**Background**
Robotics laboratories and small logistics firms build their own carriers for yards, greenhouses and test sites. They lose months on the running gear. We want to sell them, from our catalogue, a bare four-wheel-drive, four-wheel-steer electric robot chassis, radio-controlled and ready for a customer's body. We expect to sell 100 a year.

**Goals**
- Carry 500 kg on top, at no more than 650 mm above the ground.
- Run on 64 V with 4.8 kW of rated drive power, and reach 15 km/h.
- Start and park on a 15% ramp, fully laden.
- Cover 20 km per charge, laden, on firm ground.
- Turn with the outer wheels inside a 3 m radius, and drive diagonally at 20° or more.
- Steer from lock to lock in 3 s, laden and standing still.
- Cross 40 mm thresholds laden, with 150 mm of ground clearance.

**Constraints**
- At most 2,700 mm long and 1,350 mm wide with the wheels straight, to fit our customers' trailers. At most 400 kg without payload.
- Use the wheels that customers already stock: 6-12 lug tyre, 604 × 165 mm, on a 12 × 4.5 inch rim with four M12 × 1.5 studs on a 114.3 mm circle and a 68 mm pilot. Inside, these rims are clear to 264.8 mm in diameter, and their mounting face lies 37 mm outboard of the rim's middle.
- Uneven ground may leave one wheel carrying a whole axle's load.
- A person at either end must be able to stop it. Loss of radio must also stop it and apply the brakes.
- Outdoor use in showers and mud; no pressure washing.
- Customers service it with ordinary hand tools and a hoist.
- Aim for €12,000 in parts and labour, and no more than €10,000 of dedicated tooling.

The designer's answer:

## What the ramp and the rough yard ask

I size for 900 kg: the 400 kg limit plus 500 kg of payload. With 5% rolling resistance, a 15% ramp needs 8,830 N × (0.148 + 0.05) = 1,750 N. On a 302 mm tyre radius that is 132 N m at each of four wheels. Level running needs 33 N m.

One wheel carrying a whole axle sees 450 kg, or 4.4 kN. This case sizes the axle, shaft and wheel bearings.

## Choosing the running gear

| Question | Chosen | Alternative | Why it loses |
|---|---|---|---|
| Suspension | Beam axle on two trailing arms | Double wishbones | Eight arms instead of four, and bump travel disturbs a rack fixed to the frame |
| Drive | Direct-drive motor in each hub | Motors in the cage | Four jointed shafts must follow steering and suspension, and the motors take battery space |
| Steering | One rack per axle | One actuator per wheel | Four gearmotors and drivers instead of two, for angles the brief doesn't need |

The beam has a price. It hardly twists, so a bump under one wheel loads that wheel heavily instead of letting the axle follow the ground.

## A wide cage with narrow ends

The cage is 1,000 × 870 × 255 mm and holds batteries and electronics. The end frames are only 500 mm wide, so the tyres can steer beside them. The tops of cage and end frames are flush at 580 mm.

The main tube is 30 × 30 × 3 mm S355. Braces at 35° run from the foot of the cage to the end rails, close to the cross tubes that take the dampers. The €10,000 tooling limit settles the construction: sawn tube and laser-cut plate, welded in jigs, need no dies.

## Axle and springs

Each beam is 57 × 8 mm tube. The arms are 40 × 40 × 4 mm, and each pivots on a bonded rubber bush. The rack stands on the beam, so axle travel doesn't steer the wheels.

The dampers have 75 N/mm springs, which give about 43 N/mm at the wheel. The payload adds 1,226 N a wheel and takes about 29 of the 80 mm travel. Some 50 mm remains for thresholds.

The kingpins lean 12°. This puts their axis 116 mm from the tyre's middle at the ground; upright pins would leave 180 mm, and more kickback into the rack.

## A motor inside the stocked rim

The rim's well has a 132.4 mm inside radius, so the motor gets 130 mm. It gives 60 N m rated and 160 N m peak, against the 33 and 132 N m needed. At 177 rpm the speed is 20 km/h.

The air gap is only 0.7 mm. Each cover's bearing seat and spigot are therefore turned in one chucking.

The fixed shaft is hollow, for the 11 mm motor cable. At its shoulder, 4.4 kN × 96 mm = 424 N m; on a 30 mm shaft with a 16 mm bore that is 174 MPa. A 2 g jolt doubles it to about 350 MPa, which leaves S355 no margin, so the shaft is 42CrMo4. The outer 6205 bearing carries 3.1 kN of the static wheel load, against a static rating of 7.8 kN. Side load from a rut comes on top of both figures and is to be tested. The notch of the shaft's 1 mm fillet, its nut's preload and fatigue must still be worked out.

Peak torque puts 160 N m / 15 mm = 10.7 kN on the knuckle key. Over 3 × 20 mm of flat flank that is 178 MPa.

## Turning laden wheels at a standstill

A 300 W motor at 3,000 rpm gives 0.955 N m. Through an 80:1 worm at 55% efficiency, that becomes 42 N m. The pinion's 12 mm pitch radius turns it into 3.5 kN at the rack. I estimate the need at 3.2 kN, so the margin is thin.

The rack moves ±60 mm, turning the inner wheel 27° and the outer 24°. This is a compromise: a tight turn wants a larger difference, diagonal driving wants none. The tyres scrub a little in both. A sprung pad behind the rack limits its backlash.

## Materials and processes at 100 a year

| Pieces | Material | Process and what it asks |
|---|---|---|
| Frame tubes, beams, arms | S355 | Sawn and welded; straight pieces, simple mitres |
| Pivot and damper lugs, cheeks, gussets | S355 | Laser-cut flat plate |
| Yokes, knuckles | S355, 12 mm | Laser-cut and bent at 20 mm inside radius; yokes faced and reamed after welding |
| Motor covers, stator carriers | A356 | Sand cast, seats turned; patterns cost far less than dies |
| Rotor rings | S235 | Turned from seamless tube |
| Kingpins, racks | 42CrMo4 | Turned, induction hardened, ground; rack teeth cut |
| Pinions | 16MnCr5 | Hobbed, case hardened |
| Rack housings | 6061-T6 | Milled from flat bar |
| Kingpin and rack bushes | Phosphor bronze | Turned |
| Brake discs | Stainless 420 | Laser-cut, hardened, ground |
| Battery tub and lid | DC01 | Folded, corners TIG welded |
| Control box | 5052-H32 | Laser-cut and folded |

Wound stators, magnets, bearings, dampers, calipers, gearmotors, controllers, cells and the brake unit are bought.

## Power, leads and stopping

Two ten-cell modules in series give 64 V × 80 Ah = 5.1 kWh. Twenty kilometres at 5% resistance and 900 kg take 441 N × 20 km = 2.5 kWh before losses.

Motor cables and brake hoses are tied to the cage and the trailing arms, with free loops between. Each motor cable enters its shaft between the upper and lower kingpins, where steering moves it least.

A stop button faces outward at each end. Either one opens the line that holds in traction, steering and the brake's release. The control board opens the same line when radio is lost. The four calipers give 390 N m each, or 5.2 kN at the ground; parking on the ramp needs 1.3 kN.

## Building and servicing it

The frame and axle parts are welded and painted first. Motors and steering gears are built on the bench. Each axle is then hung by its two pivots, and the dampers go in one at a time. Brake unit, batteries, boxes and leads follow, then the wheels. The inline plugs in the leads are joined last.

With its leads and those above it unplugged, and the brake hose beside it held clear, the traction battery lifts straight out by four lugs. Each kingpin has its own grease nipple.

## Verdict against the brief

- **Payload, 500 kg:** not met yet; to be tested once the axle is stronger. With one wheel carrying a laden axle, I estimate 340 MPa at the inner cheeks' weld toes, against 355 MPa. That is at the expected mass; a heavier chassis would use up the margin, and a 2 g jolt doubles the stress to 680 MPa, with 500 MPa in the arms and 52 kN on their inner bolts, against 34 kN of grip. Before release, the inner cheeks, the beam under them, the arms and their bolts must be made stronger; by how much has to be worked out, and it adds mass.
- **Load height:** met, 580 of 650 mm, for a body that stays clear of the tyres. At full bump they rise about 105 mm above the rails, so a body that covers them must stand at about 685 mm and misses the target. Such a body needs boxes over the tyres, which cost floor space but let its floor stay at 580 mm.
- **Voltage, power and speed:** met, 64 V, 4 × 1.2 kW of electrical input (about 4.4 kW at the wheels) and 20 km/h against 15.
- **15% ramp:** met on torque, 160 against 132 N m to start, and on braking with the present brake unit, 5.2 against 1.3 kN to park; the new unit's hold and motor heating to be tested.
- **20 km range:** to be tested.
- **Turning radius:** about 2.5 m from the mean steering angle; to be tested, because the tyres scrub.
- **Diagonal driving:** met, 24° at the lesser wheel against 20°.
- **Lock to lock:** 573° of pinion at 225°/s takes 2.5 s; to be tested laden. If the force falls short, the gearmotors must be stronger.
- **40 mm thresholds:** about 50 mm of travel remains; impact to be tested. From a standstill at a sharp edge, a wheel needs 2.2 kN × 150 mm = 330 N m, but its motor and the other axle's push give 160 + 139 N m. Unless buyers accept a run-up, which is still to be asked, the motors need more torque.
- **Ground clearance:** 176 mm under the lower kingpins on unloaded tyres, which leaves 26 mm for tyre squash; to be tested laden.
- **Size:** met, 2,396 × 1,184 mm with the wheels straight, within 2,700 × 1,350 mm.
- **Mass:** 290 to 330 kg by estimate, without the stronger axle parts, the new brake unit and the rated enclosures; to be weighed.
- **Stocked wheels:** met, with M12 × 1.5 studs on 114.3 mm, a 68 mm pilot, the face 37 mm outboard and a 260 mm motor inside 264.8 mm.
- **Stopping:** not met yet; to be tested once the brake unit is replaced. Either stop button and the loss of radio cut the drive, but without brakes if the auxiliary battery is dead. The brake is not spring-applied and needs one of its two 12 V feeds. A stop also cuts the converter, which leaves both feeds on the auxiliary battery. No chassis may be sold until this unit gives way to one that a spring applies when current fails, strong enough to stop the laden chassis on the ramp; its force, room and price are still open. The model still has the present brake unit, and its inner cheeks, beams, arms and arm bolts are not yet strengthened.
- **Weather:** to be tested. The control box relies on a silicone bead and has no IP rating. The breaker, contactor, fuses and converter stand in the open cage; all need rated enclosures, which aren't in the model yet.
- **Service:** hand tools and a hoist suffice by layout; to be tried on the first unit.
- **Cost and tooling:** not costed; both must be priced against €12,000 and €10,000 before release. Welded tube, sand castings, two racks and bought motor stators serve both aims.

Two more points stay open. The wheel bearings' tight seats use most of their clearance when cold, so what is left in frost has to be worked out, and the first motors need checking for free running. Each fork is 0.5 mm wider than the part in it, and its bolt closes that gap by bending one lug. Held rigidly at its weld, a 33 mm pivot lug would bear about 700 MPa, so the forks need shims, which the model lacks.

design.py (build123d, millimetres) builds the pieces and their assembly, and ends with product, the parts list, where each made piece names the folder of its shop programs. Its other words: bodies: what moves as one, the first standing still; joins: how the copies of a body hold; joints: a tree, each at 0 in the pose drawn; flexible: thin and springy; stops: copies that meet at the end of a range; loops: pins that close a linkage; couples: gears, screws, belts and cables; rolls: how it runs on the floor; springs: their two ends; cables: drawn only; order: each copy with the way it comes from, and how far; show: about six seconds of the product at work; along: threaded on before the wire is fixed; bends: pressed aside as the other moves; carries: the load of its use; yearly: how many are made in a year; spec: the ratings, loads, sizes and flows of such a product; drives: what moves each axis; tools: tool points with their payload. Part 1 of 4:

FILE: design.py
"""Four-wheel-drive, four-wheel-steer electric robot chassis: a tube frame on two swinging beam axles, with four hub motors."""

import functools
import math
from collections import defaultdict

from build123d import *


def sin(degrees):
    return math.sin(math.radians(degrees))


def cos(degrees):
    return math.cos(math.radians(degrees))


def tan(degrees):
    return math.tan(math.radians(degrees))


def polar(radius, degrees):
    return radius * cos(degrees), radius * sin(degrees)


def ring_of(radius, count, start=0):
    return [polar(radius, start + 360 * k / count) for k in range(count)]


def four(x, y):
    return [(x, y), (-x, y), (-x, -y), (x, -y)]


SIDES = (1, -1)
CLEAR = {3: 3.4, 4: 4.5, 5: 5.5, 6: 6.6, 8: 9, 10: 10.5, 12: 12.5, 14: 14.5}  # holes for screws, ISO 273 up to M10, closer above
CLINCH_HOLE = {3: 4.2, 4: 5.4, 6: 8.7}  # holes for self-clinching standoffs and nuts
EDGE_BREAK = 0.3  # at 45 degrees, on the open edges of pieces too large to tumble; they are drawn square

# ---- Frame
TUBE, TUBE_R = 30, 4
TUBE_WALL = 3
CAGE_L, CAGE_W, CAGE_H, TOP = 1000, 870, 255, 580
END_L, END_W = 645, 500
DAMPER_TUBE_W = 40
FLOOR_TUBE_X = (-240, 0, 240)
BRACE_L, BRACE_ANGLE = 345, 35
RAIL_L, FLOOR_TUBE_L, POST_L, END_TUBE_L = CAGE_L - 2 * TUBE, CAGE_W - 2 * TUBE, CAGE_H - 2 * TUBE, END_W - 2 * TUBE
CAGE_X, CAGE_Y, END_Y = (CAGE_L - TUBE) / 2, (CAGE_W - TUBE) / 2, (END_W - TUBE) / 2
UNDER_TOP, BOTTOM = TOP - TUBE, TOP - CAGE_H
FLOOR = BOTTOM + TUBE
LUG_T, TAB_T = 5, 4

# ---- Suspension
AXLE_X, HUB_Z, TRACK, MOTOR_Y = 896, 302, 1000, 490
PIVOT_X, ARM_Y, ARM_Z = CAGE_X, 205, 292
BUMP = 11.4  # degrees of swing, 80 at the wheel; unladen, the dampers stand fully out
# With a laden axle on one wheel, an arm bears 250 MPa, and its inner bolt 26 kN against 34 kN of grip.
ARM, ARM_R = 40, 6
ARM_WALL = 4
ARM_L, ARM_BOLTS = 390, (300, 368)  # from the pivot
EYE_D, EYE_BORE, EYE_W, EYE_SLEEVE_W, EYE_SLEEVE_D = 48, 40, 44, 50, 20  # bonded rubber bush 12 x 40 x 50
ARM_SLEEVE_D = 25  # welded through the arm, so that its bolts clamp solid steel
FORK_PLAY = 0.5  # between each pair of lugs or cheeks, for paint and fitting; the bolts draw it shut
BEAM_D, BEAM_Z = 57, 338
BEAM_WALL = 8  # the cheeks twist the beam when one wheel rises, and their tips bear on its wall
SADDLE_PLAY = 0.2
DAMPER_X = 825
DAMPER_LOW, DAMPER_HIGH = (157, 335), (82, 521)  # y and z of the eyes
DAMPER_L = math.dist(DAMPER_LOW, DAMPER_HIGH)
DAMPER_EYE_W, DAMPER_LUG_R = 24, 16
DAMPER_SEATS, DAMPER_TUBE_TOP, DAMPER_BORE_TOP, PISTON_T = (44, 32), 98, 94, 7
BUFFER_D, BUFFER_BORE, BUFFER_L = 38, 17, 21  # on the rod's collar; it cushions the last 9 of the stroke
COIL_D, COIL_WIRE, COIL_TURNS = 56, 9, 6  # 75 N/mm: the payload takes 29 of the 80 at the wheel, and 2 g all of it

# ---- Kingpins: u runs outward and v up along the kingpin, from the height of the hub
KINGPIN_Y = 320
KINGPIN_LEAN = 12
HEAVY_T, HEAVY_R = 12, 20  # plate and inside bend radius of yokes and knuckles
KNUCKLE_W, KNUCKLE_TOP, KNUCKLE_FOOT, KNUCKLE_BACK, EAR_R = 64, 84, -82, 58, 26
THRUST_T, THRUST_D, THRUST_PLAY = 6, 35, 0.2
FACING, FACING_BACK = 1, -24  # the bent ears are machined for the bushes' flanges and the thrust washers
YOKE_W, YOKE_BACK, EAR_T = 70, -66, HEAVY_T - FACING
YOKE_TOP, YOKE_FOOT = KNUCKLE_TOP + THRUST_T + EAR_T, KNUCKLE_FOOT - THRUST_PLAY - THRUST_T - EAR_T
BEAM_HALF = KINGPIN_Y + YOKE_BACK / cos(KINGPIN_LEAN) - (BEAM_Z - HUB_Z) * tan(KINGPIN_LEAN)
GUSSET_L, GUSSET_H = 70, 60
KINGPIN_D, KINGPIN_BUSH_D, KINGPIN_THREAD = 20, 25, 16
KINGPIN_HEAD_D, KINGPIN_HEAD_T = 30, 6
DUST_SEAL, O_RING_CORD, O_RING_GAP = (34, 44, 7), 2.5, 2.1  # stretched over the flange, and under the washer
KINGPIN_SHOULDER = HEAVY_T + THRUST_T + EAR_T + O_RING_GAP
NIPPLE_D, NIPPLE_DEPTH, GREASE_WAY, GREASE_AT, GREASE_GROOVE = 6, 7, 3, 21, (3, 0.5)  # from the pin's head to a groove in the bush
KINGPIN_L, KINGPIN_CROSS_HOLE, LOCK_PIN_D = KINGPIN_SHOULDER + 26, KINGPIN_SHOULDER + 19, 4
# On the shaft's diameter: ground pin in a reamed hole, turned seats, the large seat of the stator, and running fits.
# Pressing closes a bush by about half of RUN.
PIN_PRESS, PRESS, STATOR_PRESS, RUN = 0.04, 0.06, 0.09, 0.1
LEAD_IN = 0.5
STEERING_ARM, STEERING_SPLAY, BALL_RISE, BALL_D = 142, 34, 22, 20
BALL_SEAT, BALL_NUT, STEERING_EYE_D = 19, 39, 24  # ends of the eye below the ball, whose stud stands plumb
BALL_STUD_D, BALL_TAPER, STUD_PIN_D, STUD_PIN_AT = 14, 1 / 8, 2.5, BALL_NUT + 10  # taper 1:8 of the tie rod end
BOSS_D, BOSS_FLANGE_D, BOSS_FLANGE_T, BOSS_L = 46, 56, 10, 36
CALIPER_BOLTS = [(-57, 30), (-57, -30)]  # 3.2 kN each against 6 kN of grip

# ---- Hub motor: s runs outward along the axle from MOTOR_Y
MOTOR_R, RING_BORE_R, RING_STEP_R, RING_WAIST_R, RING_FLANGE = 130, 117, 116, 124, 14  # the magnets stop on the step
RING_IN, RING_OUT, COVER_T, SPIGOT_L = -36, 29, 6, 3
COVER_SCREW_R, COVER_SCREW_DEPTH = 123.5, 14
COVER_SCREWS, JACKING_HOLES = ring_of(COVER_SCREW_R, 10), ring_of(COVER_SCREW_R, 2, 18)
COVER_BEAD_R, COVER_BEAD_W, COVER_BEAD_H = 98, 10, 2
CAVITY_IN, CAVITY_OUT = -38, 31
HUB_FACE, HUB_R, PILOT_D, PILOT_END = 47, 74, 68, 62
STUDS, STUD_HOLE = ring_of(114.3 / 2, 4), 12.5  # wheel flange 4 x 114.3, M12 x 1.5
INNER_BEARING, INNER_BEARING_AT = (40, 80, 18), -65  # 6208: bore, outside, width
OUTER_BEARING, OUTER_BEARING_AT = (25, 52, 15), CAVITY_OUT  # 6205
BEARING_SHIM = 0.5  # on the shaft; chosen from 0.1 to 1 to leave the bearings 0.05 of end play
SEAL = (40, 55, 7)  # DIN 3760
SEAT, SLIP = 0.01, 0.02  # bearing seats: k5 on the turning pinion, g6 on the standing motor shaft
INNER_CUP_SEAT, OUTER_CUP_SEAT = 0.055, 0.04  # tight in the turning aluminium covers up to 90 C; the bearings' C4 clearance takes it
DISC_D, DISC_T, DISC_FACE, DISC_BORE, DISC_BOSS_R = 200, 3.8, -80, 72, 58
DISC_SCREWS, DISC_SCREW_DEPTH, DISC_VENTS = ring_of(48, 6), 16, ring_of(80, 12) + ring_of(91, 12, 15)
STACK_IN, STACK_OUT, STATOR_R, STATOR_BORE_R, SLOTS, POLES, MAGNET_T = -25, 20, 113.3, 83, 48, 44, 3
SLOT_FOOT, SLOT_TOP, TOOTH_W, SLOT_MOUTH, END_WINDING, WINDING_R = 90, 111, 7, 4.2, 8, 105
WINDING_JOINT = 59  # radius at which the cable meets the phases
CARRIER_BORE, CARRIER_IN, CARRIER_OUT, CARRIER_WEB = 40, -10, 26, (0, 7)
CARRIER_KEY, SHAFT_KEY = (12, 8, 32), (8, 7, 28)  # DIN 6885 A: width, height, length
CARRIER_KEY_DEPTH, SHAFT_KEY_DEPTH, KEYWAY_RISE = 5, 4, 3.3
STATOR_KEY, STATOR_KEY_DEPTH, STATOR_KEYWAY_RISE = (5, 5, 40), 3, 2.3  # DIN 6885 A; it carries the torque when the cold carrier shrinks in the core
STATOR_KEY_AT = (STACK_IN + STACK_OUT) / 2
SHAFT_D, SHAFT_THREAD, SHAFT_BORE, SHAFT_COLLAR_D, SHAFT_FILLET = 30, 24, 16, 48, 1
BOSS_FACE = KINGPIN_Y + KNUCKLE_BACK - BOSS_FLANGE_T - MOTOR_Y
SHAFT_END, SHAFT_SHOULDER = BOSS_FACE - 35, BOSS_FACE + BOSS_L
SHAFT_KEY_AT, CARRIER_KEY_AT = SHAFT_SHOULDER - 18, (CARRIER_IN + CARRIER_OUT) / 2
CABLE_FORK, CABLE_SLANT = -45, 45  # where the cable leaves the shaft's bore
HALL_BOARD, HALL_BOARD_R, HALL_HOLES, HALL_SPACER, BOARD_T = (56, 24), 52, [(-23, 0), (23, 0)], 4, 1.6
HALL_ANGLES, HALL_PADS, HALL_PLUG = (60, 90, 120), [(12, -8), (0, -8), (-12, -8)], (0, 7)

# ---- Wheel: rim 12 x 4.5
RIM_SEAT_R, RIM_LIP_R, RIM_HALF, RIM_LIP_T, RIM_WELL_R, RIM_WALL, RIM_HUB_T = 152.4, 165, 57, 11, 136.4, 4, 22  # drop centre, 16 deep
RIM_OFFSET = TRACK / 2 - MOTOR_Y
TYRE_R, TREAD_DEPTH, LUGS = HUB_Z, 13, 20
WHEEL_POSES = {(0, 1): (73, -1), (0, -1): (30, 1), (1, 1): (63, 1), (1, -1): (4, 1)}

# ---- Steering gear
MODULE, PINION_TEETH, PINION_SHIFT, PINION_ADDENDUM, BACKLASH, PINION_FACE = 2, 12, 0.3, 0.9, 0.1, 30  # the shortened tips keep a land of 1
PINION_R, PINION_D, PINION_BEARING = MODULE * PINION_TEETH / 2, 17, (17, 35, 10)  # 6003
PINION_TOP, PINION_FOOT, PINION_KEY, PINION_KEY_AT, PINION_KEY_DEPTH = 26, -78, (5, 5, 40), -54, 3
SENSOR_MAGNET, SENSOR_GAP = (6, 3), 1.5
HOLDER_HEAD, HOLDER_STEM = (12, 8), (8, 6)  # diameter and length; brass keeps the magnet 5 clear of the steel
RACK_D, RACK_PITCH_LINE, RACK_GAPS, RACK_STROKE = 28, 8, 23, 60
RACK_FLAT_HALF, RACK_THREAD, RACK_THREAD_DEPTH = 76, 12, 20
AIR_GROOVE_D, AIR_GROOVE_DEPTH = 6, 2  # round-bottomed, along the rack: the bellows breathe into each other through the bushes
LOCK = math.degrees(RACK_STROKE / PINION_R)  # of the pinion
PINION_X = RACK_PITCH_LINE + PINION_R + PINION_SHIFT * MODULE
HOUSING_BACK, HOUSING_FRONT, HOUSING_W, HOUSING_H, HOUSING_HALF, NECK_D = -44, 66, 90, 60, 58, 50
RACK_BUSH_D, RACK_BUSH_L, RACK_BUSH_FLANGE = 32, 20, (40, 2)
RACK_HALF = HOUSING_HALF + RACK_BUSH_FLANGE[1] + RACK_STROKE
HOUSING_BOLTS, GEARMOTOR_SCREWS = [(x, y) for x in (46, -22) for y in (34, -34)], four(35, 35)
PAD_D, PAD_T, PAD_CRADLE, PAD_POCKET, PLUG_D, PLUG_L = 22, 18, 4, (14.5, 14), 24, 25
PAD_LIFT = 0.1  # the plug is set to stop the pad, and with it the rack, within this
PAD_SPRING = {"wire": 2, "outer": 14, "active_coils": 3, "free_length": 18, "fitted_length": PAD_POCKET[1] + PAD_LIFT}
GEARBOX_W, GEARBOX_H, WORM_CENTRES, WORM_CASE_D = 94, 80, 50, 40  # worm gear of module 1 with 80 teeth
STEERING_MOTOR, STEERING_MOTOR_AT = (68, 70), 60  # diameter and length; it lies beside the saddle
SENSOR_D, SENSOR_SCREWS = 40, [(0, 27), (0, -27)]
PLATE_T, PLATE_W, PLATE_FRONT = 6, 130, 68
SADDLE_W, SADDLE_BACK, SADDLE_FRONT, SADDLE_R, SADDLE_WEB_X = 108, -28, 60, 6, 9.5  # from the beam
SADDLE_BOLTS = [(x, y) for x in (-8, 32) for y in (24, -24)]
INNER_BALL_Y, ROD_END_L, BELLOWS_D, BELLOWS_END = RACK_HALF + 16, 62, 70, 230
BALL_V = KNUCKLE_TOP + BALL_RISE
RACK_SETBACK = 22  # behind the rod ends: with the arms' splay, it turns the inner wheel further than the outer
RACK_AHEAD = STEERING_ARM - RACK_SETBACK
RACK_X = AXLE_X + RACK_AHEAD
RACK_Z = HUB_Z + STEERING_SPLAY * sin(KINGPIN_LEAN) + BALL_V * cos(KINGPIN_LEAN)
OUTER_BALL_Y = KINGPIN_Y + STEERING_SPLAY * cos(KINGPIN_LEAN) - BALL_V * sin(KINGPIN_LEAN)
TIE_ROD_L = math.hypot(OUTER_BALL_Y - INNER_BALL_Y, RACK_SETBACK)
TIE_ROD_SWEEP = math.degrees(math.asin(RACK_SETBACK / TIE_ROD_L))
SADDLE_TOP = RACK_Z + HOUSING_H / 2 - BEAM_Z

# ---- Battery and bay; places are x, y and the angle about z, but the brake unit's is x, y and z
ANGLE, ANGLE_T = 30, 3
PACK, PACK_AT, PACK_TOP, PACK_T, LID_T, LID_SKIRT = 510, (-210, 85), 505, 1.5, 2, 25
LID_PLAY = 0.3
SEAM_GAP = 0.1  # at the corners of tub and lid, which are TIG welded shut
GASKET_W, GASKET_T = 8, 4.5  # the tub's rim squeezes it to 3
LIFT_X, LIFT_Z, LIFT_REACH, LIFT_T = 205, 450, 20, 3  # lugs for a hoist
TRAY_PLAY, TRAY_WASHER = 1.9, 1.6  # on each side of the tub, and the washers that are bonded to the angles there
PACK_Z = FLOOR + ANGLE_T
TUB_H, LID = PACK_TOP - PACK_Z - 2.5 * LID_T, PACK + 2 * (LID_T + LID_PLAY)
TRAY_L = CAGE_L / 2 + PACK_AT[0] + PACK / 2
TRAY_SCREWS, TRAY_SCREW_Z, LID_SCREWS, LID_SCREW_DOWN = (-150, 150), 17, (-120, 120), 16
MODULE_SIZE, MODULES_AT, MODULE_SCREWS = (384, 200, 118), [(-50, -145), (-50, 145)], four(186, 60)
BMS_SIZE, BMS_AT, BMS_SCREWS = (170, 70, 24), (110, 0), [(-70, 0), (70, 0)]
CHARGE_X, CHARGE_Z, CHARGE_D, VENT_D = 168, 445, 24, 12  # socket in the tub's left wall, and vent in its right
GLANDS, GLAND_D = [(-302, 52), (-268, 72)], 16
CONVERTER, CONVERTER_AT, CONVERTER_SCREWS = (245, 160, 68), (-204, -95, -49), [(-85, -95), (-15, -95), (85, 95), (-85, 95)]
DRIVER, DRIVER_AT, DRIVER_SCREWS = (120, 120, 45), (-285, 160, 10), [(-35, 68), (-35, -68)]
RECEIVER, RECEIVER_AT, RECEIVER_SCREWS = (170, 62, 38), (-61, 20, 105), [(92, 7), (-92, -7)]
BREAKER, BREAKER_AT, BREAKER_SCREWS = (82, 36, 62), (-156, 108, 40), [(-20, 25), (-20, -25)]
FUSE, MAIN_FUSE_AT, FUSE_SCREWS = (110, 28, 24), (13, -35, 108), [(0, 20), (0, -20)]
CONTACTOR_AT, CONTACTOR_SCREWS = (-4, 295, 0), [(33, 0), (-33, 0)]
BOX, BOX_AT, BOX_T, BOX_FLANGE = (150, 96, 46), (-152, 248, -39), 2, 15
BOX_SCREWS, BOX_SLOT, BOX_SLOT_Z = four(30, BOX[1] / 2 + 9), (76, 14), 17
CONTROL_BOARD, CONTROL_BOARD_X, CONTROL_HOLES, STANDOFF_L = (110, 80), -2, [(x, y) for x in (36, -50) for y in (35, -35)], 12
CONTROL_PLUGS = {"supply": -29.5, "CAN front": -19, "radio": -7.5, "stop": 5.5, "coil": 17, "CAN rear": 27.5}
# each lead's place across the board, and its diameter
CONTROL_LEADS = {name: (CONTROL_PLUGS[name.split(",")[0]] + off, d) for name, off, d in (
    ("supply, +", -2, 2.5), ("supply, -", 2, 2.5), ("CAN front", 0, 5), ("radio", 0, 3), ("stop, rear", -2.7, 4), ("stop, front", 2.7, 4), ("coil", 0, 4), ("CAN rear", 0, 5))}
RELAY, RELAY_AT, RELAY_SCREWS = (56, 36, 46), (190, 40, 0), [(0, 24), (0, -24)]
FUSE_BLOCK, FUSE_BLOCK_SCREWS, FUSE_BLOCK_Y, FUSE_BLOCK_Z, AUX_BLOCK_AT = (140, 66, 34), [(55, 40), (-55, -40)], 60, 428, (205, 105, 0)
CONTROLLER, CONTROLLER_X, CONTROLLER_Z, CONTROLLER_BOLT_X = (226, 138, 14), 212, 509, 104
CONTROLLER_BOLT_Z = TOP - TUBE / 2
RAIL_SPACER_D = 10  # inside the rail, so that the bolt does not crush it
RAIL_HOLES = [a * CONTROLLER_X + b * CONTROLLER_BOLT_X for a in SIDES for b in SIDES]
AUX, AUX_AT, AUX_LEDGE, CLAMP_T, CLAMP_L = (318, 78, 178), (293, 264, -11), 16, 2, 80
FOAM_T, CLAMP_GAP = 3, 2  # strip under each clamp, free and squeezed
POST_THREAD_L = 12  # M6 in the positive post
CLAMP_SCREWS = [(x, AUX[1] / 2 + 27) for x in (-20, 20)]
BAY_PLATE = (110, 10, CAGE_L / 2, 385)  # from x, y to x, y
STAND_AT, STAND_ANGLE, STAND_L, STAND_W, STAND_FOOT, STAND_DRIVER = (318, 90), 50, 185, 156, 30, 125
BRAKE_AT, BRAKE_BOLT_Y, BRAKE_STROKE, MASTER_D = (250, -70, 462), 36, 25, 40
AUX_FUSE_AT, FUSE_TAB = (435, -170, 96), (407, -190, 495, -150)
STOP_Y, MAIN_SWITCH_X, SWITCH_Z, SWITCH_D, SWITCH_PLATE = -191, 55, 527, 22, (50, 46)
GRIP_Y, GRIP_Z, GRIP_SCREW, GRIP_W, GRIP_T = 318, 394, (0, -20), 9, 2  # clamps that keep the motors' cables off the tyres
MOTOR_CABLE_D = 11
GRIP_OFF = TAB_T - MOTOR_CABLE_D / 2  # from the end of the cage to the cable
CRIMP_AT = 2  # from the middle of an inline plug to where each lead ends in it

# ---- Where leads plug in: place and direction, in each unit's own coordinates
PX, NX, PY, NY, PZ, NZ = (1, 0, 0), (-1, 0, 0), (0, 1, 0), (0, -1, 0), (0, 0, 1), (0, 0, -1)
PORTS = {
    "Controller cover": {"+": ((-30, -70, 38), NY), "-": ((30, -70, 38), NY), "motor": ((0, -70, 38), NY), "CAN in": ((-36, 56, 50), NX), "CAN out": ((36, 56, 50), PX)},
    "Converter": {"in +": ((134, 52, 26), PX), "in -": ((134, 44, 26), PX), "+": ((134, 0, 26), PX), "-": ((134, -48, 26), PX)},
    "Steering driver": {"+": ((-80, -40, 29), NX), "-": ((-80, -40, 14), NX), "motor": ((-80, -16, 20), NX), "sensor": ((-80, 16, 20), NX), "CAN": ((-80, 40, 20), NX)},
    "Breaker": {"in +": ((-43, 9, 36), NX), "in -": ((-43, -9, 36), NX), "out +": ((43, -9, 14), PX), "out -": ((43, 9, 14), PX)},
    "Fuse holder": {"in": ((62, 0, 12), PX), "out": ((-62, 0, 12), NX)},
    "Contactor": {"in": ((-12, -26, 54), NY), "out": ((12, -26, 54), NY), "coil": ((0, -30, 24), NY), "coil on": ((0, 30, 30), PY)},
    "Steering relay": {"in 1": ((32, 8, 20), PX), "out 1": ((32, -8, 36), PX), "in 2": ((-32, 8, 20), NX), "out 2": ((-32, -8, 36), NX),
                       "coil": ((-12, -22, 30), NY), "coil on": ((12, -22, 30), NY)},
    "Terminal fuse": {"main": ((-34, 0, 12), NX), "brake": ((-14, -30, 12), NY)},
    "Receiver": {"out": ((90, -18, 12), PX)},
    "Fuse block": {"+": ((-30, 38, 20), PY), "-": ((30, 38, 20), PY), "spare": ((-8, 38, 20), PY), "spare -": ((8, 38, 20), PY),
                   **{f"{end}{k + 1}": ((75 * way[0], 16 * k - 24, 20), way) for end, way in (("A", PX), ("B", NX)) for k in range(4)}},
    "Auxiliary battery lid": {"+": ((-105, 12, 186), PZ), "-": ((125, 12, 186), PZ), "charge -": ((105, 12, 186), PZ), "brake -": ((145, 12, 186), PZ)},
    "Cell module": {"+": ((-160, 105, 70), PY), "-": ((160, 105, 70), PY), "taps": ((0, 105, 70), PY), "charge +": ((-120, 105, 30), PY)},
    "Battery manager": {"B": ((-60, 20, 30), PZ), "P": ((-60, -20, 30), PZ), "taps 1": ((-30, -20, 30), PZ), "taps 2": ((-30, 20, 30), PZ), "charge -": ((-90, -8, 12), NX)},
    "Brake body": {"1": ((-90, -26, 0), NY), "2": ((-90, 26, 0), PY), "3": ((-45, -26, 0), NY), "4": ((-45, 26, 0), PY)},
    "Brake cover": {"+": ((-24, -106, 42), NX), "-": ((-24, -106, 28), NX), "CAN in": ((-22, -106, 56), NX), "CAN out": ((-22, -106, 14), NX),
                    "reserve +": ((-4, -131, 49), NX), "reserve -": ((-4, -131, 35), NX), "release": ((-4, -131, 21), NX)},
    "Gearmotor": {"motor": ((-WORM_CENTRES, -STEERING_MOTOR_AT - STEERING_MOTOR[1] - 6, -GEARBOX_H / 2), NY)},
    "Angle sensor": {"out": ((-SENSOR_D / 2, 0, 4), NX)},
    "Caliper": {"hose": ((-112, 0, -113), NX)},
    "Stop contact": {"out": ((0, 0, -44), NZ)},
    "Main switch": {"in": ((13, 0, -39), NZ), "charge": ((0, 0, -39), NZ), "out": ((-13, 0, -39), NZ)},
    "Charge socket": {"+": ((5, 0, -26), NZ), "-": ((-5, 0, -26), NZ)},
}


def outline(corners, plane=Plane.XY):
    """A closed sketch through corners (x, y), rounded where a corner is (x, y, radius)."""
    with BuildSketch(plane) as sketch:
        Polygon(*[corner[:2] for corner in corners], align=None)
        for x, y, radius in (corner for corner in corners if len(corner) == 3):
            fillet(sketch.vertices().sort_by_distance((x, y, 0))[0], radius)
    return sketch.sketch


def half_section(corners):
    """The sketch that is revolved about Z: corners are (radius, z)."""
    return outline(corners, Plane.XZ)


def circles(centres, diameter, plane=Plane.XY):
    with BuildSketch(plane) as sketch:
        with Locations(*centres):
            Circle(diameter / 2)
    return sketch.sketch


def oblong(x0, y0, x1, y1, radius=0, plane=Plane.XY):
    return outline([(x, y, radius) if radius else (x, y) for x, y in ((x0, y0), (x1, y0), (x1, y1), (x0, y1))], plane)


def centred(size, radius=0, plane=Plane.XY):
    return oblong(-size[0] / 2, -size[1] / 2, size[0] / 2, size[1] / 2, radius, plane)


def hexagon(across, plane=Plane.XY):
    return outline(ring_of(across / 2 / cos(30), 6), plane)


def level(z):
    return Plane.XY.offset(z)


def slot(length, width, plane):
    with BuildSketch(plane) as sketch:
        SlotOverall(length, width)
    return sketch.sketch


def socket(port, diameter):
    """The face of a plug; it is extruded back into its unit."""
    return circles([(0, 0)], diameter, Plane(port[0], z_dir=port[1]))


def channel(width, height, t, r, plane):
    """Section of a sheet bent to a U that stands on its back."""
    a, b = width / 2, width / 2 - t
    return outline([(-a, height), (-a, 0, r + t), (a, 0, r + t), (a, height), (b, height), (b, t, r), (-b, t, r), (-b, height)], plane)


def sleeve(bore, outside, z0, z1, outer=LEAD_IN):
    """Half section of a ring with lead-ins on all four edges."""
    a, b, lead = bore / 2, outside / 2, LEAD_IN
    return [(a + lead, z0), (b - outer, z0), (b, z0 + outer), (b, z1 - outer), (b - outer, z1), (a + lead, z1), (a, z1 - lead), (a, z0 + lead)]


def both_sides(corners):
    """A half section that is the same on both sides of z = 0."""
    return corners + [(corner[0], -corner[1], *corner[2:]) for corner in corners[::-1]]


def placed(at, z=0):
    return Pos(at[0], at[1], z) * Rot(0, 0, at[2])


def spots(at, centres, origin=(0, 0)):
    """Where the screws of a unit that stands at x, y and an angle lie, seen from origin."""
    return [(at[0] + x * cos(at[2]) - y * sin(at[2]) - origin[0], at[1] + x * sin(at[2]) + y * cos(at[2]) - origin[1]) for x, y in centres]


# ======== Frame ========


def box_section(width=TUBE, height=TUBE, wall=TUBE_WALL, radius=TUBE_R):
    with BuildSketch() as sketch:
        RectangleRounded(width, height, radius)
        RectangleRounded(width - 2 * wall, height - 2 * wall, radius - wall, mode=Mode.SUBTRACT)
    return sketch.sketch


def box_tube(length, width=TUBE):
    with BuildPart() as tube:
        extrude(box_section(width), length / 2, both=True)
    return tube.part


def make_cross_tube():
    return box_tube(CAGE_W)


def make_bottom_rail():
    return box_tube(RAIL_L)


def make_top_rail():
    with BuildPart() as rail:
        extrude(box_section(), RAIL_L / 2, both=True)
        extrude(circles([(0, z) for z in RAIL_HOLES], CLEAR[6], Plane.XZ), -TUBE, mode=Mode.SUBTRACT)
        extrude(circles([(0, z) for z in RAIL_HOLES], RAIL_SPACER_D + 0.2, Plane.XZ), TUBE, mode=Mode.SUBTRACT)
    return rail.part


def make_post():
    return box_tube(POST_L)


def make_floor_tube():
    return box_tube(FLOOR_TUBE_L)


def make_end_rail():
    return box_tube(END_L)


def make_end_tube():
    return box_tube(END_TUBE_L)


def make_damper_tube():
    return box_tube(END_TUBE_L, DAMPER_TUBE_W)


def make_brace():
    with BuildPart() as brace:
        extrude(box_section(), 2 * BRACE_L, both=True)
        split(bisect_by=Plane((0, 0, 0), z_dir=(-sin(BRACE_ANGLE), 0, cos(BRACE_ANGLE))))
        split(bisect_by=Plane((0, 0, BRACE_L), z_dir=(-cos(BRACE_ANGLE), 0, -sin(BRACE_ANGLE))))
    return brace.part


def lug(reach, foot, radius, hole, thick=LUG_T):
    """A lug whose hole lies reach from the edge that is welded."""
    with BuildPart() as plate:
        extrude(outline([(-foot / 2, reach), (-radius, 0), (radius, 0), (foot / 2, reach)]), thick / 2, both=True)
        Cylinder(radius, thick)
        Hole(hole / 2)
    return plate.part


def fork(width):
    """The middles of two lugs for a piece of that width, which lies against the first."""
    return (width + LUG_T) / 2, -(width + LUG_T) / 2 - FORK_PLAY


def make_pivot_lug():
    return lug(BOTTOM - ARM_Z, TUBE, ARM / 2, CLEAR[12])


def make_upper_damper_lug():
    return lug(UNDER_TOP - DAMPER_HIGH[1], 3 * DAMPER_LUG_R, DAMPER_LUG_R, CLEAR[10])


def make_lower_damper_lug():
    return lug(ARM_Y + fork(ARM)[1] - LUG_T / 2 - DAMPER_LOW[0], 2.5 * DAMPER_LUG_R, DAMPER_LUG_R, CLEAR[10])


def make_tray_angle():
    with BuildPart() as angle:
        extrude(outline([(0, 0), (ANGLE, 0), (ANGLE, ANGLE_T), (ANGLE_T, ANGLE_T), (ANGLE_T, ANGLE), (0, ANGLE)]), TRAY_L / 2, both=True)
        extrude(circles([(ANGLE_T + TRAY_SCREW_Z, z) for z in TRAY_SCREWS], CLEAR[6], Plane.YZ), ANGLE_T, mode=Mode.SUBTRACT)
    return angle.part


def make_tray_bar():
    """Lies on a floor tube between the tray angles, and carries the floor of the tub."""
    with BuildPart() as bar:
        extrude(centred((TUBE - 10, PACK - 2 * ANGLE), 3), ANGLE_T)
    return bar.part


def bay_plate_threads():
    clamps = CLAMP_SCREWS + [(x, -y) for x, y in CLAMP_SCREWS]
    return spots(AUX_AT, clamps) + spots(AUX_BLOCK_AT, FUSE_BLOCK_SCREWS) + spots(RELAY_AT, RELAY_SCREWS)


def make_bay_plate():
    x0, y0, x1, y1 = BAY_PLATE
    notch = TUBE / 2 + 6  # round the inner post and its weld
    with BuildPart() as plate:
        extrude(outline([(x0, y0, 10), (x1, y0), (x1, END_Y - notch), (CAGE_X - notch, END_Y - notch, 3), (CAGE_X - notch, END_Y + notch, 3),
                         (x1, END_Y + notch), (x1, y1), (x0, y1, 10)]), TAB_T)
        extrude(circles(bay_plate_threads(), 4), TAB_T, mode=Mode.SUBTRACT)
    return plate.part


def stand_slope():
    """The face of the stand on which the front steering driver lies; its x runs down the slope."""
    x, z = polar(STAND_DRIVER, STAND_ANGLE)
    return Plane((x - TAB_T * tan(STAND_ANGLE / 2), 0, z + TAB_T), x_dir=(-cos(STAND_ANGLE), 0, -sin(STAND_ANGLE)), z_dir=(-sin(STAND_ANGLE), 0, cos(STAND_ANGLE)))


def make_driver_stand():
    x, z = polar(STAND_L, STAND_ANGLE)
    with BuildPart() as stand:
        extrude(outline([(-STAND_FOOT, 0), (0, 0, 2 * TAB_T), (x, z), (x - TAB_T * sin(STAND_ANGLE), z + TAB_T * cos(STAND_ANGLE)),
                         (-TAB_T * tan(STAND_ANGLE / 2), TAB_T, TAB_T), (-STAND_FOOT, TAB_T)], Plane.XZ), STAND_W / 2, both=True)
        extrude(circles(DRIVER_SCREWS, 4, stand_slope()), -TAB_T, mode=Mode.SUBTRACT)
    return stand.part


def make_brake_bracket():
    half, notch, rise = BRAKE_BOLT_Y + 16, MASTER_D / 2 + 1, 20
    with BuildPart() as bracket:
        extrude(outline([(-half, FLOOR - BRAKE_AT[2]), (half, FLOOR - BRAKE_AT[2]), (half, rise, 8), (notch, rise, 3), (notch, 0), (-notch, 0), (-notch, rise, 3), (-half, rise, 8)]), LUG_T)
        Hole(notch)
        with Locations((BRAKE_BOLT_Y, 0), (-BRAKE_BOLT_Y, 0)):
            Hole(CLEAR[8] / 2)
    return bracket.part


def make_fuse_tab():
    with BuildPart() as tab:
        extrude(oblong(*FUSE_TAB, radius=5), TAB_T)
        extrude(circles(spots(AUX_FUSE_AT, FUSE_SCREWS), 4), TAB_T, mode=Mode.SUBTRACT)
    return tab.part


def make_cable_tab():
    """The origin lies level with the cable."""
    with BuildPart() as tab:
        extrude(oblong(-10, BOTTOM + 8 - GRIP_Z, 10, GRIP_SCREW[1] + 9, 4), TAB_T)
        extrude(circles([GRIP_SCREW], 4), TAB_T, mode=Mode.SUBTRACT)
    return tab.part


def make_switch_plate():
    half, high, low = SWITCH_PLATE[0] / 2, UNDER_TOP - SWITCH_Z, UNDER_TOP - SWITCH_Z - SWITCH_PLATE[1]
    with BuildPart() as plate:
        extrude(outline([(-half, high), (-half, low, 10), (half, low, 10), (half, high)]), TAB_T)
        Hole(SWITCH_D / 2 + 0.2)  # IEC 60947-5-1, 22 mm
    return plate.part


# ======== Axle ========


def make_beam():
    with BuildPart() as beam:
        Cylinder(BEAM_D / 2, 3 * BEAM_HALF)
        Hole(BEAM_D / 2 - BEAM_WALL)
        for side in SIDES:
            split(bisect_by=Plane((0, 0, side * BEAM_HALF), z_dir=(-sin(KINGPIN_LEAN), 0, -side * cos(KINGPIN_LEAN))))
    return beam.part


def make_cheek():
    """Holds a trailing arm to the beam, whose centre is the origin."""
    holes = [(PIVOT_X + x - AXLE_X, ARM_Z - BEAM_Z) for x in ARM_BOLTS]
    back, low, high, front = holes[0][0] - 20, ARM_Z - BEAM_Z - 22, BEAM_D / 2 + 8, -8
    with BuildPart() as cheek:
        extrude(outline([(back, low, 10), (-24, low, 10), (front, -44), (front, high), (-30, high, 10), (holes[0][0] + 10, 26, 10), (back, -26, 10)]), LUG_T / 2, both=True)
        Hole(BEAM_D / 2 + SADDLE_PLAY)
        with Locations(*holes):
            Hole(CLEAR[14] / 2)
    return cheek.part


def make_gusset():
    with BuildPart() as gusset:
        x = GUSSET_H * tan(KINGPIN_LEAN)
        extrude(outline([(-8, 0), (-GUSSET_L, 0), (-GUSSET_L, -8), (x - 8, -GUSSET_H), (x, -GUSSET_H), (8 * tan(KINGPIN_LEAN), -8)]), LUG_T / 2, both=True)
    return gusset.part


def ear_plan(half, back, front):
    """Seen along the kingpin: full width from back to front, then tapered round the pin."""
    way = 1 if back > 0 else -1
    return outline([(-half, back), (half, back), (half, front), (EAR_R - 2, -way * EAR_R, EAR_R - 4), (2 - EAR_R, -way * EAR_R, EAR_R - 4), (-half, front)])


def make_yoke():
    t, r, inner = HEAVY_T, HEAVY_R, YOKE_BACK + HEAVY_T
    with BuildPart() as yoke:
        extrude(outline([(EAR_R, YOKE_TOP), (YOKE_BACK, YOKE_TOP, r + t), (YOKE_BACK, YOKE_FOOT, r + t), (EAR_R, YOKE_FOOT),
                         (EAR_R, YOKE_FOOT + t), (inner, YOKE_FOOT + t, r), (inner, YOKE_TOP - t, r), (EAR_R, YOKE_TOP - t)], Plane.YZ), YOKE_W / 2, both=True)
        extrude(ear_plan(YOKE_W / 2, 2 * YOKE_BACK, -16), 2 * YOKE_TOP, both=True, mode=Mode.INTERSECT)
        extrude(oblong(FACING_BACK, YOKE_FOOT + EAR_T, 2 * EAR_R, YOKE_TOP - EAR_T, plane=Plane.YZ), YOKE_W, both=True, mode=Mode.SUBTRACT)
        Hole(KINGPIN_BUSH_D / 2)
    return yoke.part


def make_rack_saddle():
    """Stands on the beam, whose centre is the origin, and carries the rack plate."""
    top = Plane((0, 0, SADDLE_TOP), x_dir=(0, -1, 0), z_dir=(1, 0, 0))
    with BuildPart() as saddle:
        extrude(channel(SADDLE_W, SADDLE_TOP, LUG_T, SADDLE_R, top), 2 * SADDLE_FRONT, both=True)
        extrude(outline([(SADDLE_BACK, SADDLE_TOP + 1), (SADDLE_BACK, 14), (38, 14), (SADDLE_FRONT, SADDLE_TOP - 40), (SADDLE_FRONT, SADDLE_TOP + 1)], Plane.XZ),
                SADDLE_W, both=True, mode=Mode.INTERSECT)
        extrude(circles([(0, 0)], BEAM_D + 2 * SADDLE_PLAY, Plane.XZ), SADDLE_W, both=True, mode=Mode.SUBTRACT)
        extrude(circles(SADDLE_BOLTS, CLEAR[10], level(SADDLE_TOP)), -LUG_T, mode=Mode.SUBTRACT)
    return saddle.part


def make_saddle_web():
    """Stands on the beam inside the saddle, and takes the rack's side force off its legs."""
    half, foot, top, clip = SADDLE_W / 2 - LUG_T - SADDLE_PLAY, math.sqrt(BEAM_D**2 / 4 - SADDLE_WEB_X**2), SADDLE_TOP - LUG_T, SADDLE_R + 2
    side = [(half - clip, foot), (half, foot + clip), (half, top - clip), (half - clip, top)]
    with BuildPart() as web:
        extrude(outline(side + [(-y, z) for y, z in side[::-1]]), LUG_T)
    return web.part


def make_trailing_arm():
    """Its pivot is the origin, and runs along Y."""
    with BuildPart() as arm:
        extrude(box_section(ARM, ARM, ARM_WALL, ARM_R), ARM_L)
        extrude(circles([(0, 0)], EYE_D, Plane.XZ), ARM, both=True, mode=Mode.SUBTRACT)
        extrude(circles([(0, z) for z in ARM_BOLTS], ARM_SLEEVE_D, Plane.XZ), ARM, both=True, mode=Mode.SUBTRACT)
    return arm.part


def turned(profile):
    with BuildPart() as piece:
        revolve(half_section(profile), Axis.Z)
    return piece.part


ARM_EYE = sleeve(EYE_BORE, EYE_D, -EYE_W / 2, EYE_W / 2)
ARM_SLEEVE = sleeve(CLEAR[14], ARM_SLEEVE_D - 0.2, -ARM / 2, ARM / 2, outer=2)  # weld chamfers; the seams are dressed flush


def make_arm_eye():
    return turned(ARM_EYE)


def make_arm_sleeve():
    return turned(ARM_SLEEVE)


def upright(hand=1):
    """The inboard face of the knuckle's back, about the wheel's axis."""
    outward = Vector(0, cos(KINGPIN_LEAN), -sin(KINGPIN_LEAN))
    return Plane(outward * KNUCKLE_BACK, x_dir=(hand, 0, 0), z_dir=outward)


def ball_stud(depth, hand=1):
    """Square to the stud of the tie rod's end, so far below its ball."""
    return Plane((hand * STEERING_ARM, STEERING_SPLAY, BALL_V), x_dir=PX, z_dir=(0, sin(KINGPIN_LEAN), cos(KINGPIN_LEAN))).offset(-depth)


@functools.cache
def make_left_knuckle():
    t, r, top, foot = HEAVY_T, HEAVY_R, KNUCKLE_TOP, KNUCKLE_FOOT
    back = lambda offset, v: (KNUCKLE_BACK + offset + v * sin(KINGPIN_LEAN)) / cos(KINGPIN_LEAN)
    tip, (lug_x, lug_y) = STEERING_ARM + 20, CALIPER_BOLTS[0]
    with BuildPart() as knuckle:
        extrude(outline([(-EAR_R, top), (back(t, top), top, r + t), (back(t, foot), foot, r + t), (-EAR_R, foot), (-EAR_R, foot + t),
                         (back(0, foot + t), foot + t, r), (back(0, top - t), top - t, r), (-EAR_R, top - t)], Plane.YZ), KNUCKLE_W / 2, both=True)
        extrude(ear_plan(KNUCKLE_W / 2, 2 * KNUCKLE_BACK, 16), 2 * top, both=True, mode=Mode.INTERSECT)
        # steering arm
        extrude(outline([(10, -18), (tip, STEERING_SPLAY - 17, 16), (tip, STEERING_SPLAY + 23, 16), (10, 36)], level(top)), -t)
        # ear for the caliper
        extrude(outline(both_sides([(0, lug_y + 12.5), (lug_x - 13, lug_y + 12.5, 10), (lug_x - 13, 19, 4), (lug_x - 6, 9, 4)]), upright()), t)
        extrude(circles([(0, 0)], BOSS_D, upright()), t, mode=Mode.SUBTRACT)
        extrude(circles(CALIPER_BOLTS, CLEAR[10], upright()), t, mode=Mode.SUBTRACT)
        Hole(KINGPIN_D / 2)
        for face, depth in ((top, -FACING), (foot, FACING)):
            extrude(circles([(0, 0)], THRUST_D + 1, level(face)), depth, mode=Mode.SUBTRACT)
        extrude(circles([(0, 0)], STEERING_EYE_D, ball_stud(0)), -2 * BALL_NUT, mode=Mode.SUBTRACT)
    return knuckle.part


def make_right_knuckle():
    with BuildPart() as knuckle:
        add(mirror(make_left_knuckle(), Plane.YZ, mode=Mode.PRIVATE))
    return knuckle.part


KNUCKLE_BOSS = [(SHAFT_D / 2 + 0.5, 0), (BOSS_FLANGE_D / 2 - 1, 0), (BOSS_FLANGE_D / 2, 1), (BOSS_FLANGE_D / 2, BOSS_FLANGE_T), (BOSS_D / 2 - 0.1, BOSS_FLANGE_T),
                (BOSS_D / 2 - 0.1, BOSS_L - 1), (BOSS_D / 2 - 1.1, BOSS_L), (SHAFT_D / 2 + SHAFT_FILLET, BOSS_L), (SHAFT_D / 2, BOSS_L - SHAFT_FILLET), (SHAFT_D / 2, 0.5)]


def taper_radius(depth):
    """Of the ball stud, so far below its ball."""
    return (BALL_STUD_D - (depth - BALL_SEAT) * BALL_TAPER) / 2


STEERING_EYE = [(taper_radius(BALL_NUT), -BALL_NUT), *sleeve(0, STEERING_EYE_D - 0.2, -BALL_NUT, -BALL_SEAT)[1:5], (taper_radius(BALL_SEAT), -BALL_SEAT)]


def make_steering_eye():
    """Welded through the steering arm; the ball's centre is the origin."""
    return turned(STEERING_EYE)


def keyway(bore, key, z, rise=KEYWAY_RISE):
    return oblong(0, -key[0] / 2, bore / 2 + rise, key[0] / 2, plane=level(z))


def make_knuckle_boss():
    with BuildPart() as boss:
        revolve(half_section(KNUCKLE_BOSS), Axis.Z)
        extrude(keyway(SHAFT_D, SHAFT_KEY, 0), BOSS_L, mode=Mode.SUBTRACT)
    return boss.part


def thread_end(diameter, pitch, shoulder, tip):
    """Corners of a threaded end from its shoulder to its tip, with the relief of DIN 76."""
    way, r, root = math.copysign(1, tip - shoulder), diameter / 2, diameter / 2 - 0.8 * pitch
    return [(root, shoulder), (root, shoulder + 2 * way * pitch), (r, shoulder + 2 * way * pitch), (r, tip - way * pitch), (r - pitch, tip)]


KINGPIN = [(0, -KINGPIN_HEAD_T), (KINGPIN_HEAD_D / 2 - 1, -KINGPIN_HEAD_T), (KINGPIN_HEAD_D / 2, 1 - KINGPIN_HEAD_T), (KINGPIN_HEAD_D / 2, 0),
           ((KINGPIN_D + PIN_PRESS) / 2, 0), ((KINGPIN_D + PIN_PRESS) / 2, HEAVY_T - 1), ((KINGPIN_D - RUN) / 2, HEAVY_T - 0.5), ((KINGPIN_D - RUN) / 2, KINGPIN_SHOULDER - 0.5),
           ((KINGPIN_D - RUN) / 2 - 0.5, KINGPIN_SHOULDER), *thread_end(KINGPIN_THREAD, 1.5, KINGPIN_SHOULDER, KINGPIN_L), (0, KINGPIN_L)]


def make_kingpin():
    with BuildPart() as pin:
        revolve(half_section(KINGPIN), Axis.Z)
        extrude(circles([(0, KINGPIN_CROSS_HOLE)], LOCK_PIN_D, Plane.YZ), KINGPIN_D, both=True, mode=Mode.SUBTRACT)
        extrude(circles([(0, 0)], NIPPLE_D, level(-KINGPIN_HEAD_T)), NIPPLE_DEPTH, mode=Mode.SUBTRACT)
        extrude(circles([(0, 0)], GREASE_WAY), GREASE_AT + GREASE_WAY, mode=Mode.SUBTRACT)
        extrude(circles([(0, GREASE_AT)], GREASE_WAY - 1, Plane.YZ), KINGPIN_D, mode=Mode.SUBTRACT)
    return pin.part


def flanged_bush(bore, seat, length, flange, thick):
    """Half section of a bush that is pressed into its seat; the flange's free face is z = 0."""
    a, b, c, end = bore / 2, (seat + PRESS) / 2, flange / 2, thick + length
    return [(a + LEAD_IN, 0), (c - LEAD_IN, 0), (c, LEAD_IN), (c, thick), (b, thick), (b, end - 1), (b - LEAD_IN, end), (a + LEAD_IN, end), (a, end - LEAD_IN), (a, LEAD_IN)]


KINGPIN_BUSH = flanged_bush(KINGPIN_D, KINGPIN_BUSH_D, EAR_T, THRUST_D, THRUST_T)
GROOVE_D, GROOVE_AT = KINGPIN_D + 2 * GREASE_GROOVE[1], GREASE_AT - HEAVY_T


def make_kingpin_bush():
    with BuildPart() as bush:
        revolve(half_section(KINGPIN_BUSH), Axis.Z)
        extrude(circles([(0, 0)], GROOVE_D, level(GROOVE_AT)), GREASE_GROOVE[0] / 2, both=True, mode=Mode.SUBTRACT)
    return bush.part


# ======== Hub motor ========

SHAFT_TIP = OUTER_BEARING_AT + OUTER_BEARING[2]
COLLAR_AT, BORE_TIP = INNER_BEARING_AT + INNER_BEARING[2], CABLE_FORK + 9
# diameter, from, to
SHAFT_SEATS = [(SHAFT_D - SLIP, BOSS_FACE + 2, SHAFT_SHOULDER), (INNER_BEARING[0] - SLIP, SHAFT_SHOULDER, COLLAR_AT),
               (CARRIER_BORE + PRESS, CARRIER_IN, CARRIER_OUT), (OUTER_BEARING[0] - SLIP, OUTER_BEARING_AT - BEARING_SHIM, SHAFT_TIP)]


def shaft_profile():
    (a, a0, a1), (b, _, b1), (c, c0, c1), (d, d0, d1) = [(size / 2, start, end) for size, start, end in SHAFT_SEATS]
    collar, spacer = SHAFT_COLLAR_D / 2, 16
    return [(0, SHAFT_END), *thread_end(SHAFT_THREAD, 1.5, a0, SHAFT_END)[::-1], (a - 0.5, a0), (a, a0 + 0.5), (a, a1, SHAFT_FILLET), (b - 0.5, a1), (b, a1 + 1), (b, b1), (collar, b1),
            (collar, c0), (c, c0), (c, c1 - 1), (c - 0.5, c1), (spacer, c1), (spacer, d0), (d, d0), (d, d1 - 2), (d - 1, d1), (0, d1)]


def key_seat(radius, z):
    """The plane that touches a shaft on its +X side; its x runs along the shaft."""
    return Plane((radius, 0, z), x_dir=(0, 0, 1), z_dir=(1, 0, 0))

def make_motor_shaft():
    slant = Plane((0, 0, CABLE_FORK), z_dir=(-sin(CABLE_SLANT), 0, cos(CABLE_SLANT)))
    with BuildPart() as shaft:
        revolve(half_section(shaft_profile()), Axis.Z)
        # the cable's way: along the axis, then out between bearing and carrier
        revolve(half_section([(0, SHAFT_END), (SHAFT_BORE / 2, SHAFT_END), (SHAFT_BORE / 2, BORE_TIP - SHAFT_BORE / 2 * tan(20)), (0, BORE_TIP)]), Axis.Z, mode=Mode.SUBTRACT)
        extrude(circles([(0, 0)], SHAFT_BORE - 1, slant), SHAFT_COLLAR_D, mode=Mode.SUBTRACT)
        extrude(slot(SHAFT_KEY[2], SHAFT_KEY[0], key_seat(SHAFT_D / 2 - SHAFT_KEY_DEPTH, SHAFT_KEY_AT)), SHAFT_KEY[1], mode=Mode.SUBTRACT)
        extrude(slot(CARRIER_KEY[2], CARRIER_KEY[0], key_seat(CARRIER_BORE / 2 - CARRIER_KEY_DEPTH, CARRIER_KEY_AT)), CARRIER_KEY[1], mode=Mode.SUBTRACT)
    return shaft.part


CARRIER_LIP, CARRIER_HUB_R, CARRIER_RIM_R = 3, 31, 76
CARRIER_R = STATOR_BORE_R + STATOR_PRESS / 2
CARRIER = [(CARRIER_BORE / 2 + 0.5, CARRIER_IN), (CARRIER_HUB_R, CARRIER_IN), (CARRIER_HUB_R + 1, CARRIER_WEB[0], 4), (CARRIER_RIM_R - 2, CARRIER_WEB[0], 4), (CARRIER_RIM_R, STACK_IN),
           (CARRIER_R - 0.5, STACK_IN), (CARRIER_R, STACK_IN + 1), (CARRIER_R, STACK_OUT), (STATOR_BORE_R + CARRIER_LIP, STACK_OUT), (STATOR_BORE_R + CARRIER_LIP, STACK_OUT + CARRIER_LIP),
           (CARRIER_RIM_R, STACK_OUT + CARRIER_LIP), (CARRIER_RIM_R - 1, CARRIER_WEB[1], 4), (CARRIER_HUB_R + 1, CARRIER_WEB[1], 4), (CARRIER_HUB_R, CARRIER_OUT),
           (CARRIER_BORE / 2, CARRIER_OUT), (CARRIER_BORE / 2, CARRIER_IN + 0.5)]
HALL_SCREWS = [(x, HALL_BOARD_R - y) for x, y in HALL_HOLES]


def make_stator_carrier():
    with BuildPart() as carrier:
        revolve(half_section(CARRIER), Axis.Z)
        extrude(keyway(CARRIER_BORE, CARRIER_KEY, CARRIER_IN), CARRIER_OUT - CARRIER_IN, mode=Mode.SUBTRACT)
        extrude(slot(STATOR_KEY[2], STATOR_KEY[0], key_seat(STATOR_BORE_R - STATOR_KEY_DEPTH, STATOR_KEY_AT)), STATOR_KEY[1], mode=Mode.SUBTRACT)
        with Locations(*HALL_SCREWS):
            Hole(3 / 2)
    return carrier.part


ROTOR_RING = [(RING_STEP_R + 0.5, RING_IN), (MOTOR_R, RING_IN), (MOTOR_R, RING_IN + RING_FLANGE), (RING_WAIST_R, RING_IN + RING_FLANGE + 10), (RING_WAIST_R, RING_OUT - RING_FLANGE - 10),
              (MOTOR_R, RING_OUT - RING_FLANGE), (MOTOR_R, RING_OUT), (RING_BORE_R + 0.5, RING_OUT), (RING_BORE_R, RING_OUT - 0.5),
              (RING_BORE_R, STACK_IN), (RING_STEP_R, STACK_IN), (RING_STEP_R, RING_IN + 0.5)]


def make_rotor_ring():
    with BuildPart() as ring:
        revolve(half_section(ROTOR_RING), Axis.Z)
        extrude(circles(COVER_SCREWS, 5, level(RING_IN)), COVER_SCREW_DEPTH, mode=Mode.SUBTRACT)
        extrude(circles(COVER_SCREWS, 5, level(RING_OUT)), -COVER_SCREW_DEPTH, mode=Mode.SUBTRACT)
    return ring.part


def cover_rim(face, cavity, bore):
    """Corners of a cover's flange and spigot, from its outside round to its inside."""
    way, spigot = math.copysign(1, face), bore - RUN / 2
    return [(bore - 6, cavity + way * COVER_T), (bore - 2, face + way * COVER_T), (MOTOR_R - 1, face + way * COVER_T), (MOTOR_R, face + way * (COVER_T - 1)), (MOTOR_R, face), (spigot, face),
            (spigot, face - way * (SPIGOT_L - 0.5)), (spigot - 0.5, face - way * SPIGOT_L), (bore - 3.5, face - way * SPIGOT_L), (bore - 5, cavity, 2)]


DISC_BACK = DISC_FACE - DISC_T
INNER_CUP_R, OUTER_CUP_R = (INNER_BEARING[1] - INNER_CUP_SEAT) / 2, (OUTER_BEARING[1] - OUTER_CUP_SEAT) / 2
COVER_BEAD = [(COVER_BEAD_R + across * COVER_BEAD_W, CAVITY_OUT + COVER_T + up * COVER_BEAD_H) for across, up in ((-0.5, 0), (-0.25, 1), (0.25, 1), (0.5, 0))]
INNER_COVER = [(SEAL[1] / 2 + 0.5, DISC_BACK), (DISC_BORE / 2 - 0.6, DISC_BACK), (DISC_BORE / 2 - 0.1, DISC_BACK + 0.5), (DISC_BORE / 2 - 0.1, DISC_FACE), (DISC_BOSS_R, DISC_FACE),
               (DISC_BOSS_R + 1, CAVITY_IN - COVER_T - 8), (DISC_BOSS_R + 9, CAVITY_IN - COVER_T), *cover_rim(RING_IN, CAVITY_IN, RING_STEP_R), (INNER_CUP_R + 1, CAVITY_IN),
               (INNER_CUP_R, CAVITY_IN - 1), (INNER_CUP_R, INNER_BEARING_AT), (INNER_BEARING[1] / 2 - 5, INNER_BEARING_AT),
               (INNER_BEARING[1] / 2 - 5, INNER_BEARING_AT - 3), (SEAL[1] / 2, INNER_BEARING_AT - 3), (SEAL[1] / 2, DISC_BACK + 0.5)]
OUTER_COVER = [(0, PILOT_END), (PILOT_D / 2 - 2, PILOT_END), (PILOT_D / 2, PILOT_END - 2), (PILOT_D / 2, HUB_FACE), (HUB_R, HUB_FACE), (HUB_R + 10, CAVITY_OUT + COVER_T, 4),
               *COVER_BEAD, *cover_rim(RING_OUT, CAVITY_OUT, RING_BORE_R), (OUTER_CUP_R + 1, CAVITY_OUT), (OUTER_CUP_R, CAVITY_OUT + 1), (OUTER_CUP_R, SHAFT_TIP),
               (OUTER_BEARING[1] / 2 - 4, SHAFT_TIP), (OUTER_BEARING[1] / 2 - 4, SHAFT_TIP + 6), (0, SHAFT_TIP + 6)]


def make_inner_cover():
    with BuildPart() as cover:
        revolve(half_section(INNER_COVER), Axis.Z)
        with Locations(*COVER_SCREWS):
            Hole(CLEAR[5] / 2)
        with Locations(*JACKING_HOLES):
            Hole(5 / 2)
        extrude(circles(DISC_SCREWS, 8, level(DISC_FACE)), DISC_SCREW_DEPTH, mode=Mode.SUBTRACT)
    return cover.part


def make_outer_cover():
    with BuildPart() as cover:
        revolve(half_section(OUTER_COVER), Axis.Z)
        with Locations(*COVER_SCREWS):
            Hole(CLEAR[5] / 2)
        with Locations(*JACKING_HOLES):
            Hole(5 / 2)
        with Locations(*STUDS):
            Hole(STUD_HOLE / 2)
    return cover.part


def make_brake_disc():
    with BuildPart() as disc:
        extrude(circles([(0, 0)], DISC_D), DISC_T)
        Hole(DISC_BORE / 2)
        with Locations(*DISC_SCREWS):
            Hole(CLEAR[8] / 2)
        with Locations(*DISC_VENTS):
            Hole(3)
    return disc.part


def circuit_board(size, holes):
    with BuildPart() as board:
        extrude(centred(size, 2), BOARD_T)
        with Locations(*holes):
            Hole(3.2 / 2)
    return board.part


def make_hall_board():
    return circuit_board(HALL_BOARD, HALL_HOLES)


# ======== Steering gear ========


def make_rack_plate():
    """The rack's centre lies under the origin."""
    back, half, narrow = SADDLE_BACK - RACK_AHEAD, PLATE_W / 2, SADDLE_W / 2 - 4
    with BuildPart() as plate:
        extrude(outline([(PLATE_FRONT, -half, 8), (PLATE_FRONT, half, 8), (back + 60, half), (back, narrow, 5), (back, -narrow, 5), (back + 60, -half)]), PLATE_T)
        with Locations((PINION_X, 0)):
            Hole(PINION_BEARING[1] / 2 + 0.5)
            with Locations(*SENSOR_SCREWS):
                Hole(4 / 2)
        with Locations(*HOUSING_BOLTS):
            Hole(CLEAR[8] / 2)
        with Locations(*[(x - RACK_AHEAD, y) for x, y in SADDLE_BOLTS]):
            Hole(CLEAR[10] / 2)
    return plate.part


HOUSING_BOLT_DEPTH, GEARMOTOR_SCREW_DEPTH, PLUG_DEPTH, PAD_BORE = 16, 13, 15, PLUG_D - 1.5
HOUSING_GEARMOTOR_SCREWS = [(PINION_X + x, y) for x, y in GEARMOTOR_SCREWS]


def make_rack_housing():
    top = HOUSING_H / 2
    with BuildPart() as housing:
        extrude(oblong(HOUSING_BACK, -HOUSING_W / 2, HOUSING_FRONT, HOUSING_W / 2), top, both=True)
        extrude(circles([(0, 0)], NECK_D, Plane.XZ), HOUSING_HALF, both=True)
        extrude(circles([(0, 0)], RACK_BUSH_D, Plane.XZ), HOUSING_HALF, both=True, mode=Mode.SUBTRACT)
        extrude(circles([(PINION_X, 0)], PINION_BEARING[1]), top, both=True, mode=Mode.SUBTRACT)
        chamfer([edge for edge in housing.edges().filter_by(GeomType.CIRCLE) if edge.is_closed and edge.radius < NECK_D / 2], LEAD_IN)
        extrude(circles([(0, 0)], PAD_BORE, Plane.YZ), HOUSING_BACK, mode=Mode.SUBTRACT)
        extrude(circles([(0, 0)], PLUG_D, Plane.YZ.offset(HOUSING_BACK)), PLUG_DEPTH, mode=Mode.SUBTRACT)
        extrude(circles(HOUSING_BOLTS, 8, level(top)), -HOUSING_BOLT_DEPTH, mode=Mode.SUBTRACT)
        extrude(circles(HOUSING_GEARMOTOR_SCREWS, 6, level(-top)), GEARMOTOR_SCREW_DEPTH, mode=Mode.SUBTRACT)
    return housing.part


RACK = [(0, -RACK_HALF), (RACK_D / 2 - 1, -RACK_HALF), ((RACK_D - RUN) / 2, 1 - RACK_HALF), ((RACK_D - RUN) / 2, RACK_HALF - 1), (RACK_D / 2 - 1, RACK_HALF), (0, RACK_HALF)]
RACK_PITCH, RACK_TIPS = math.pi * MODULE, RACK_PITCH_LINE + MODULE
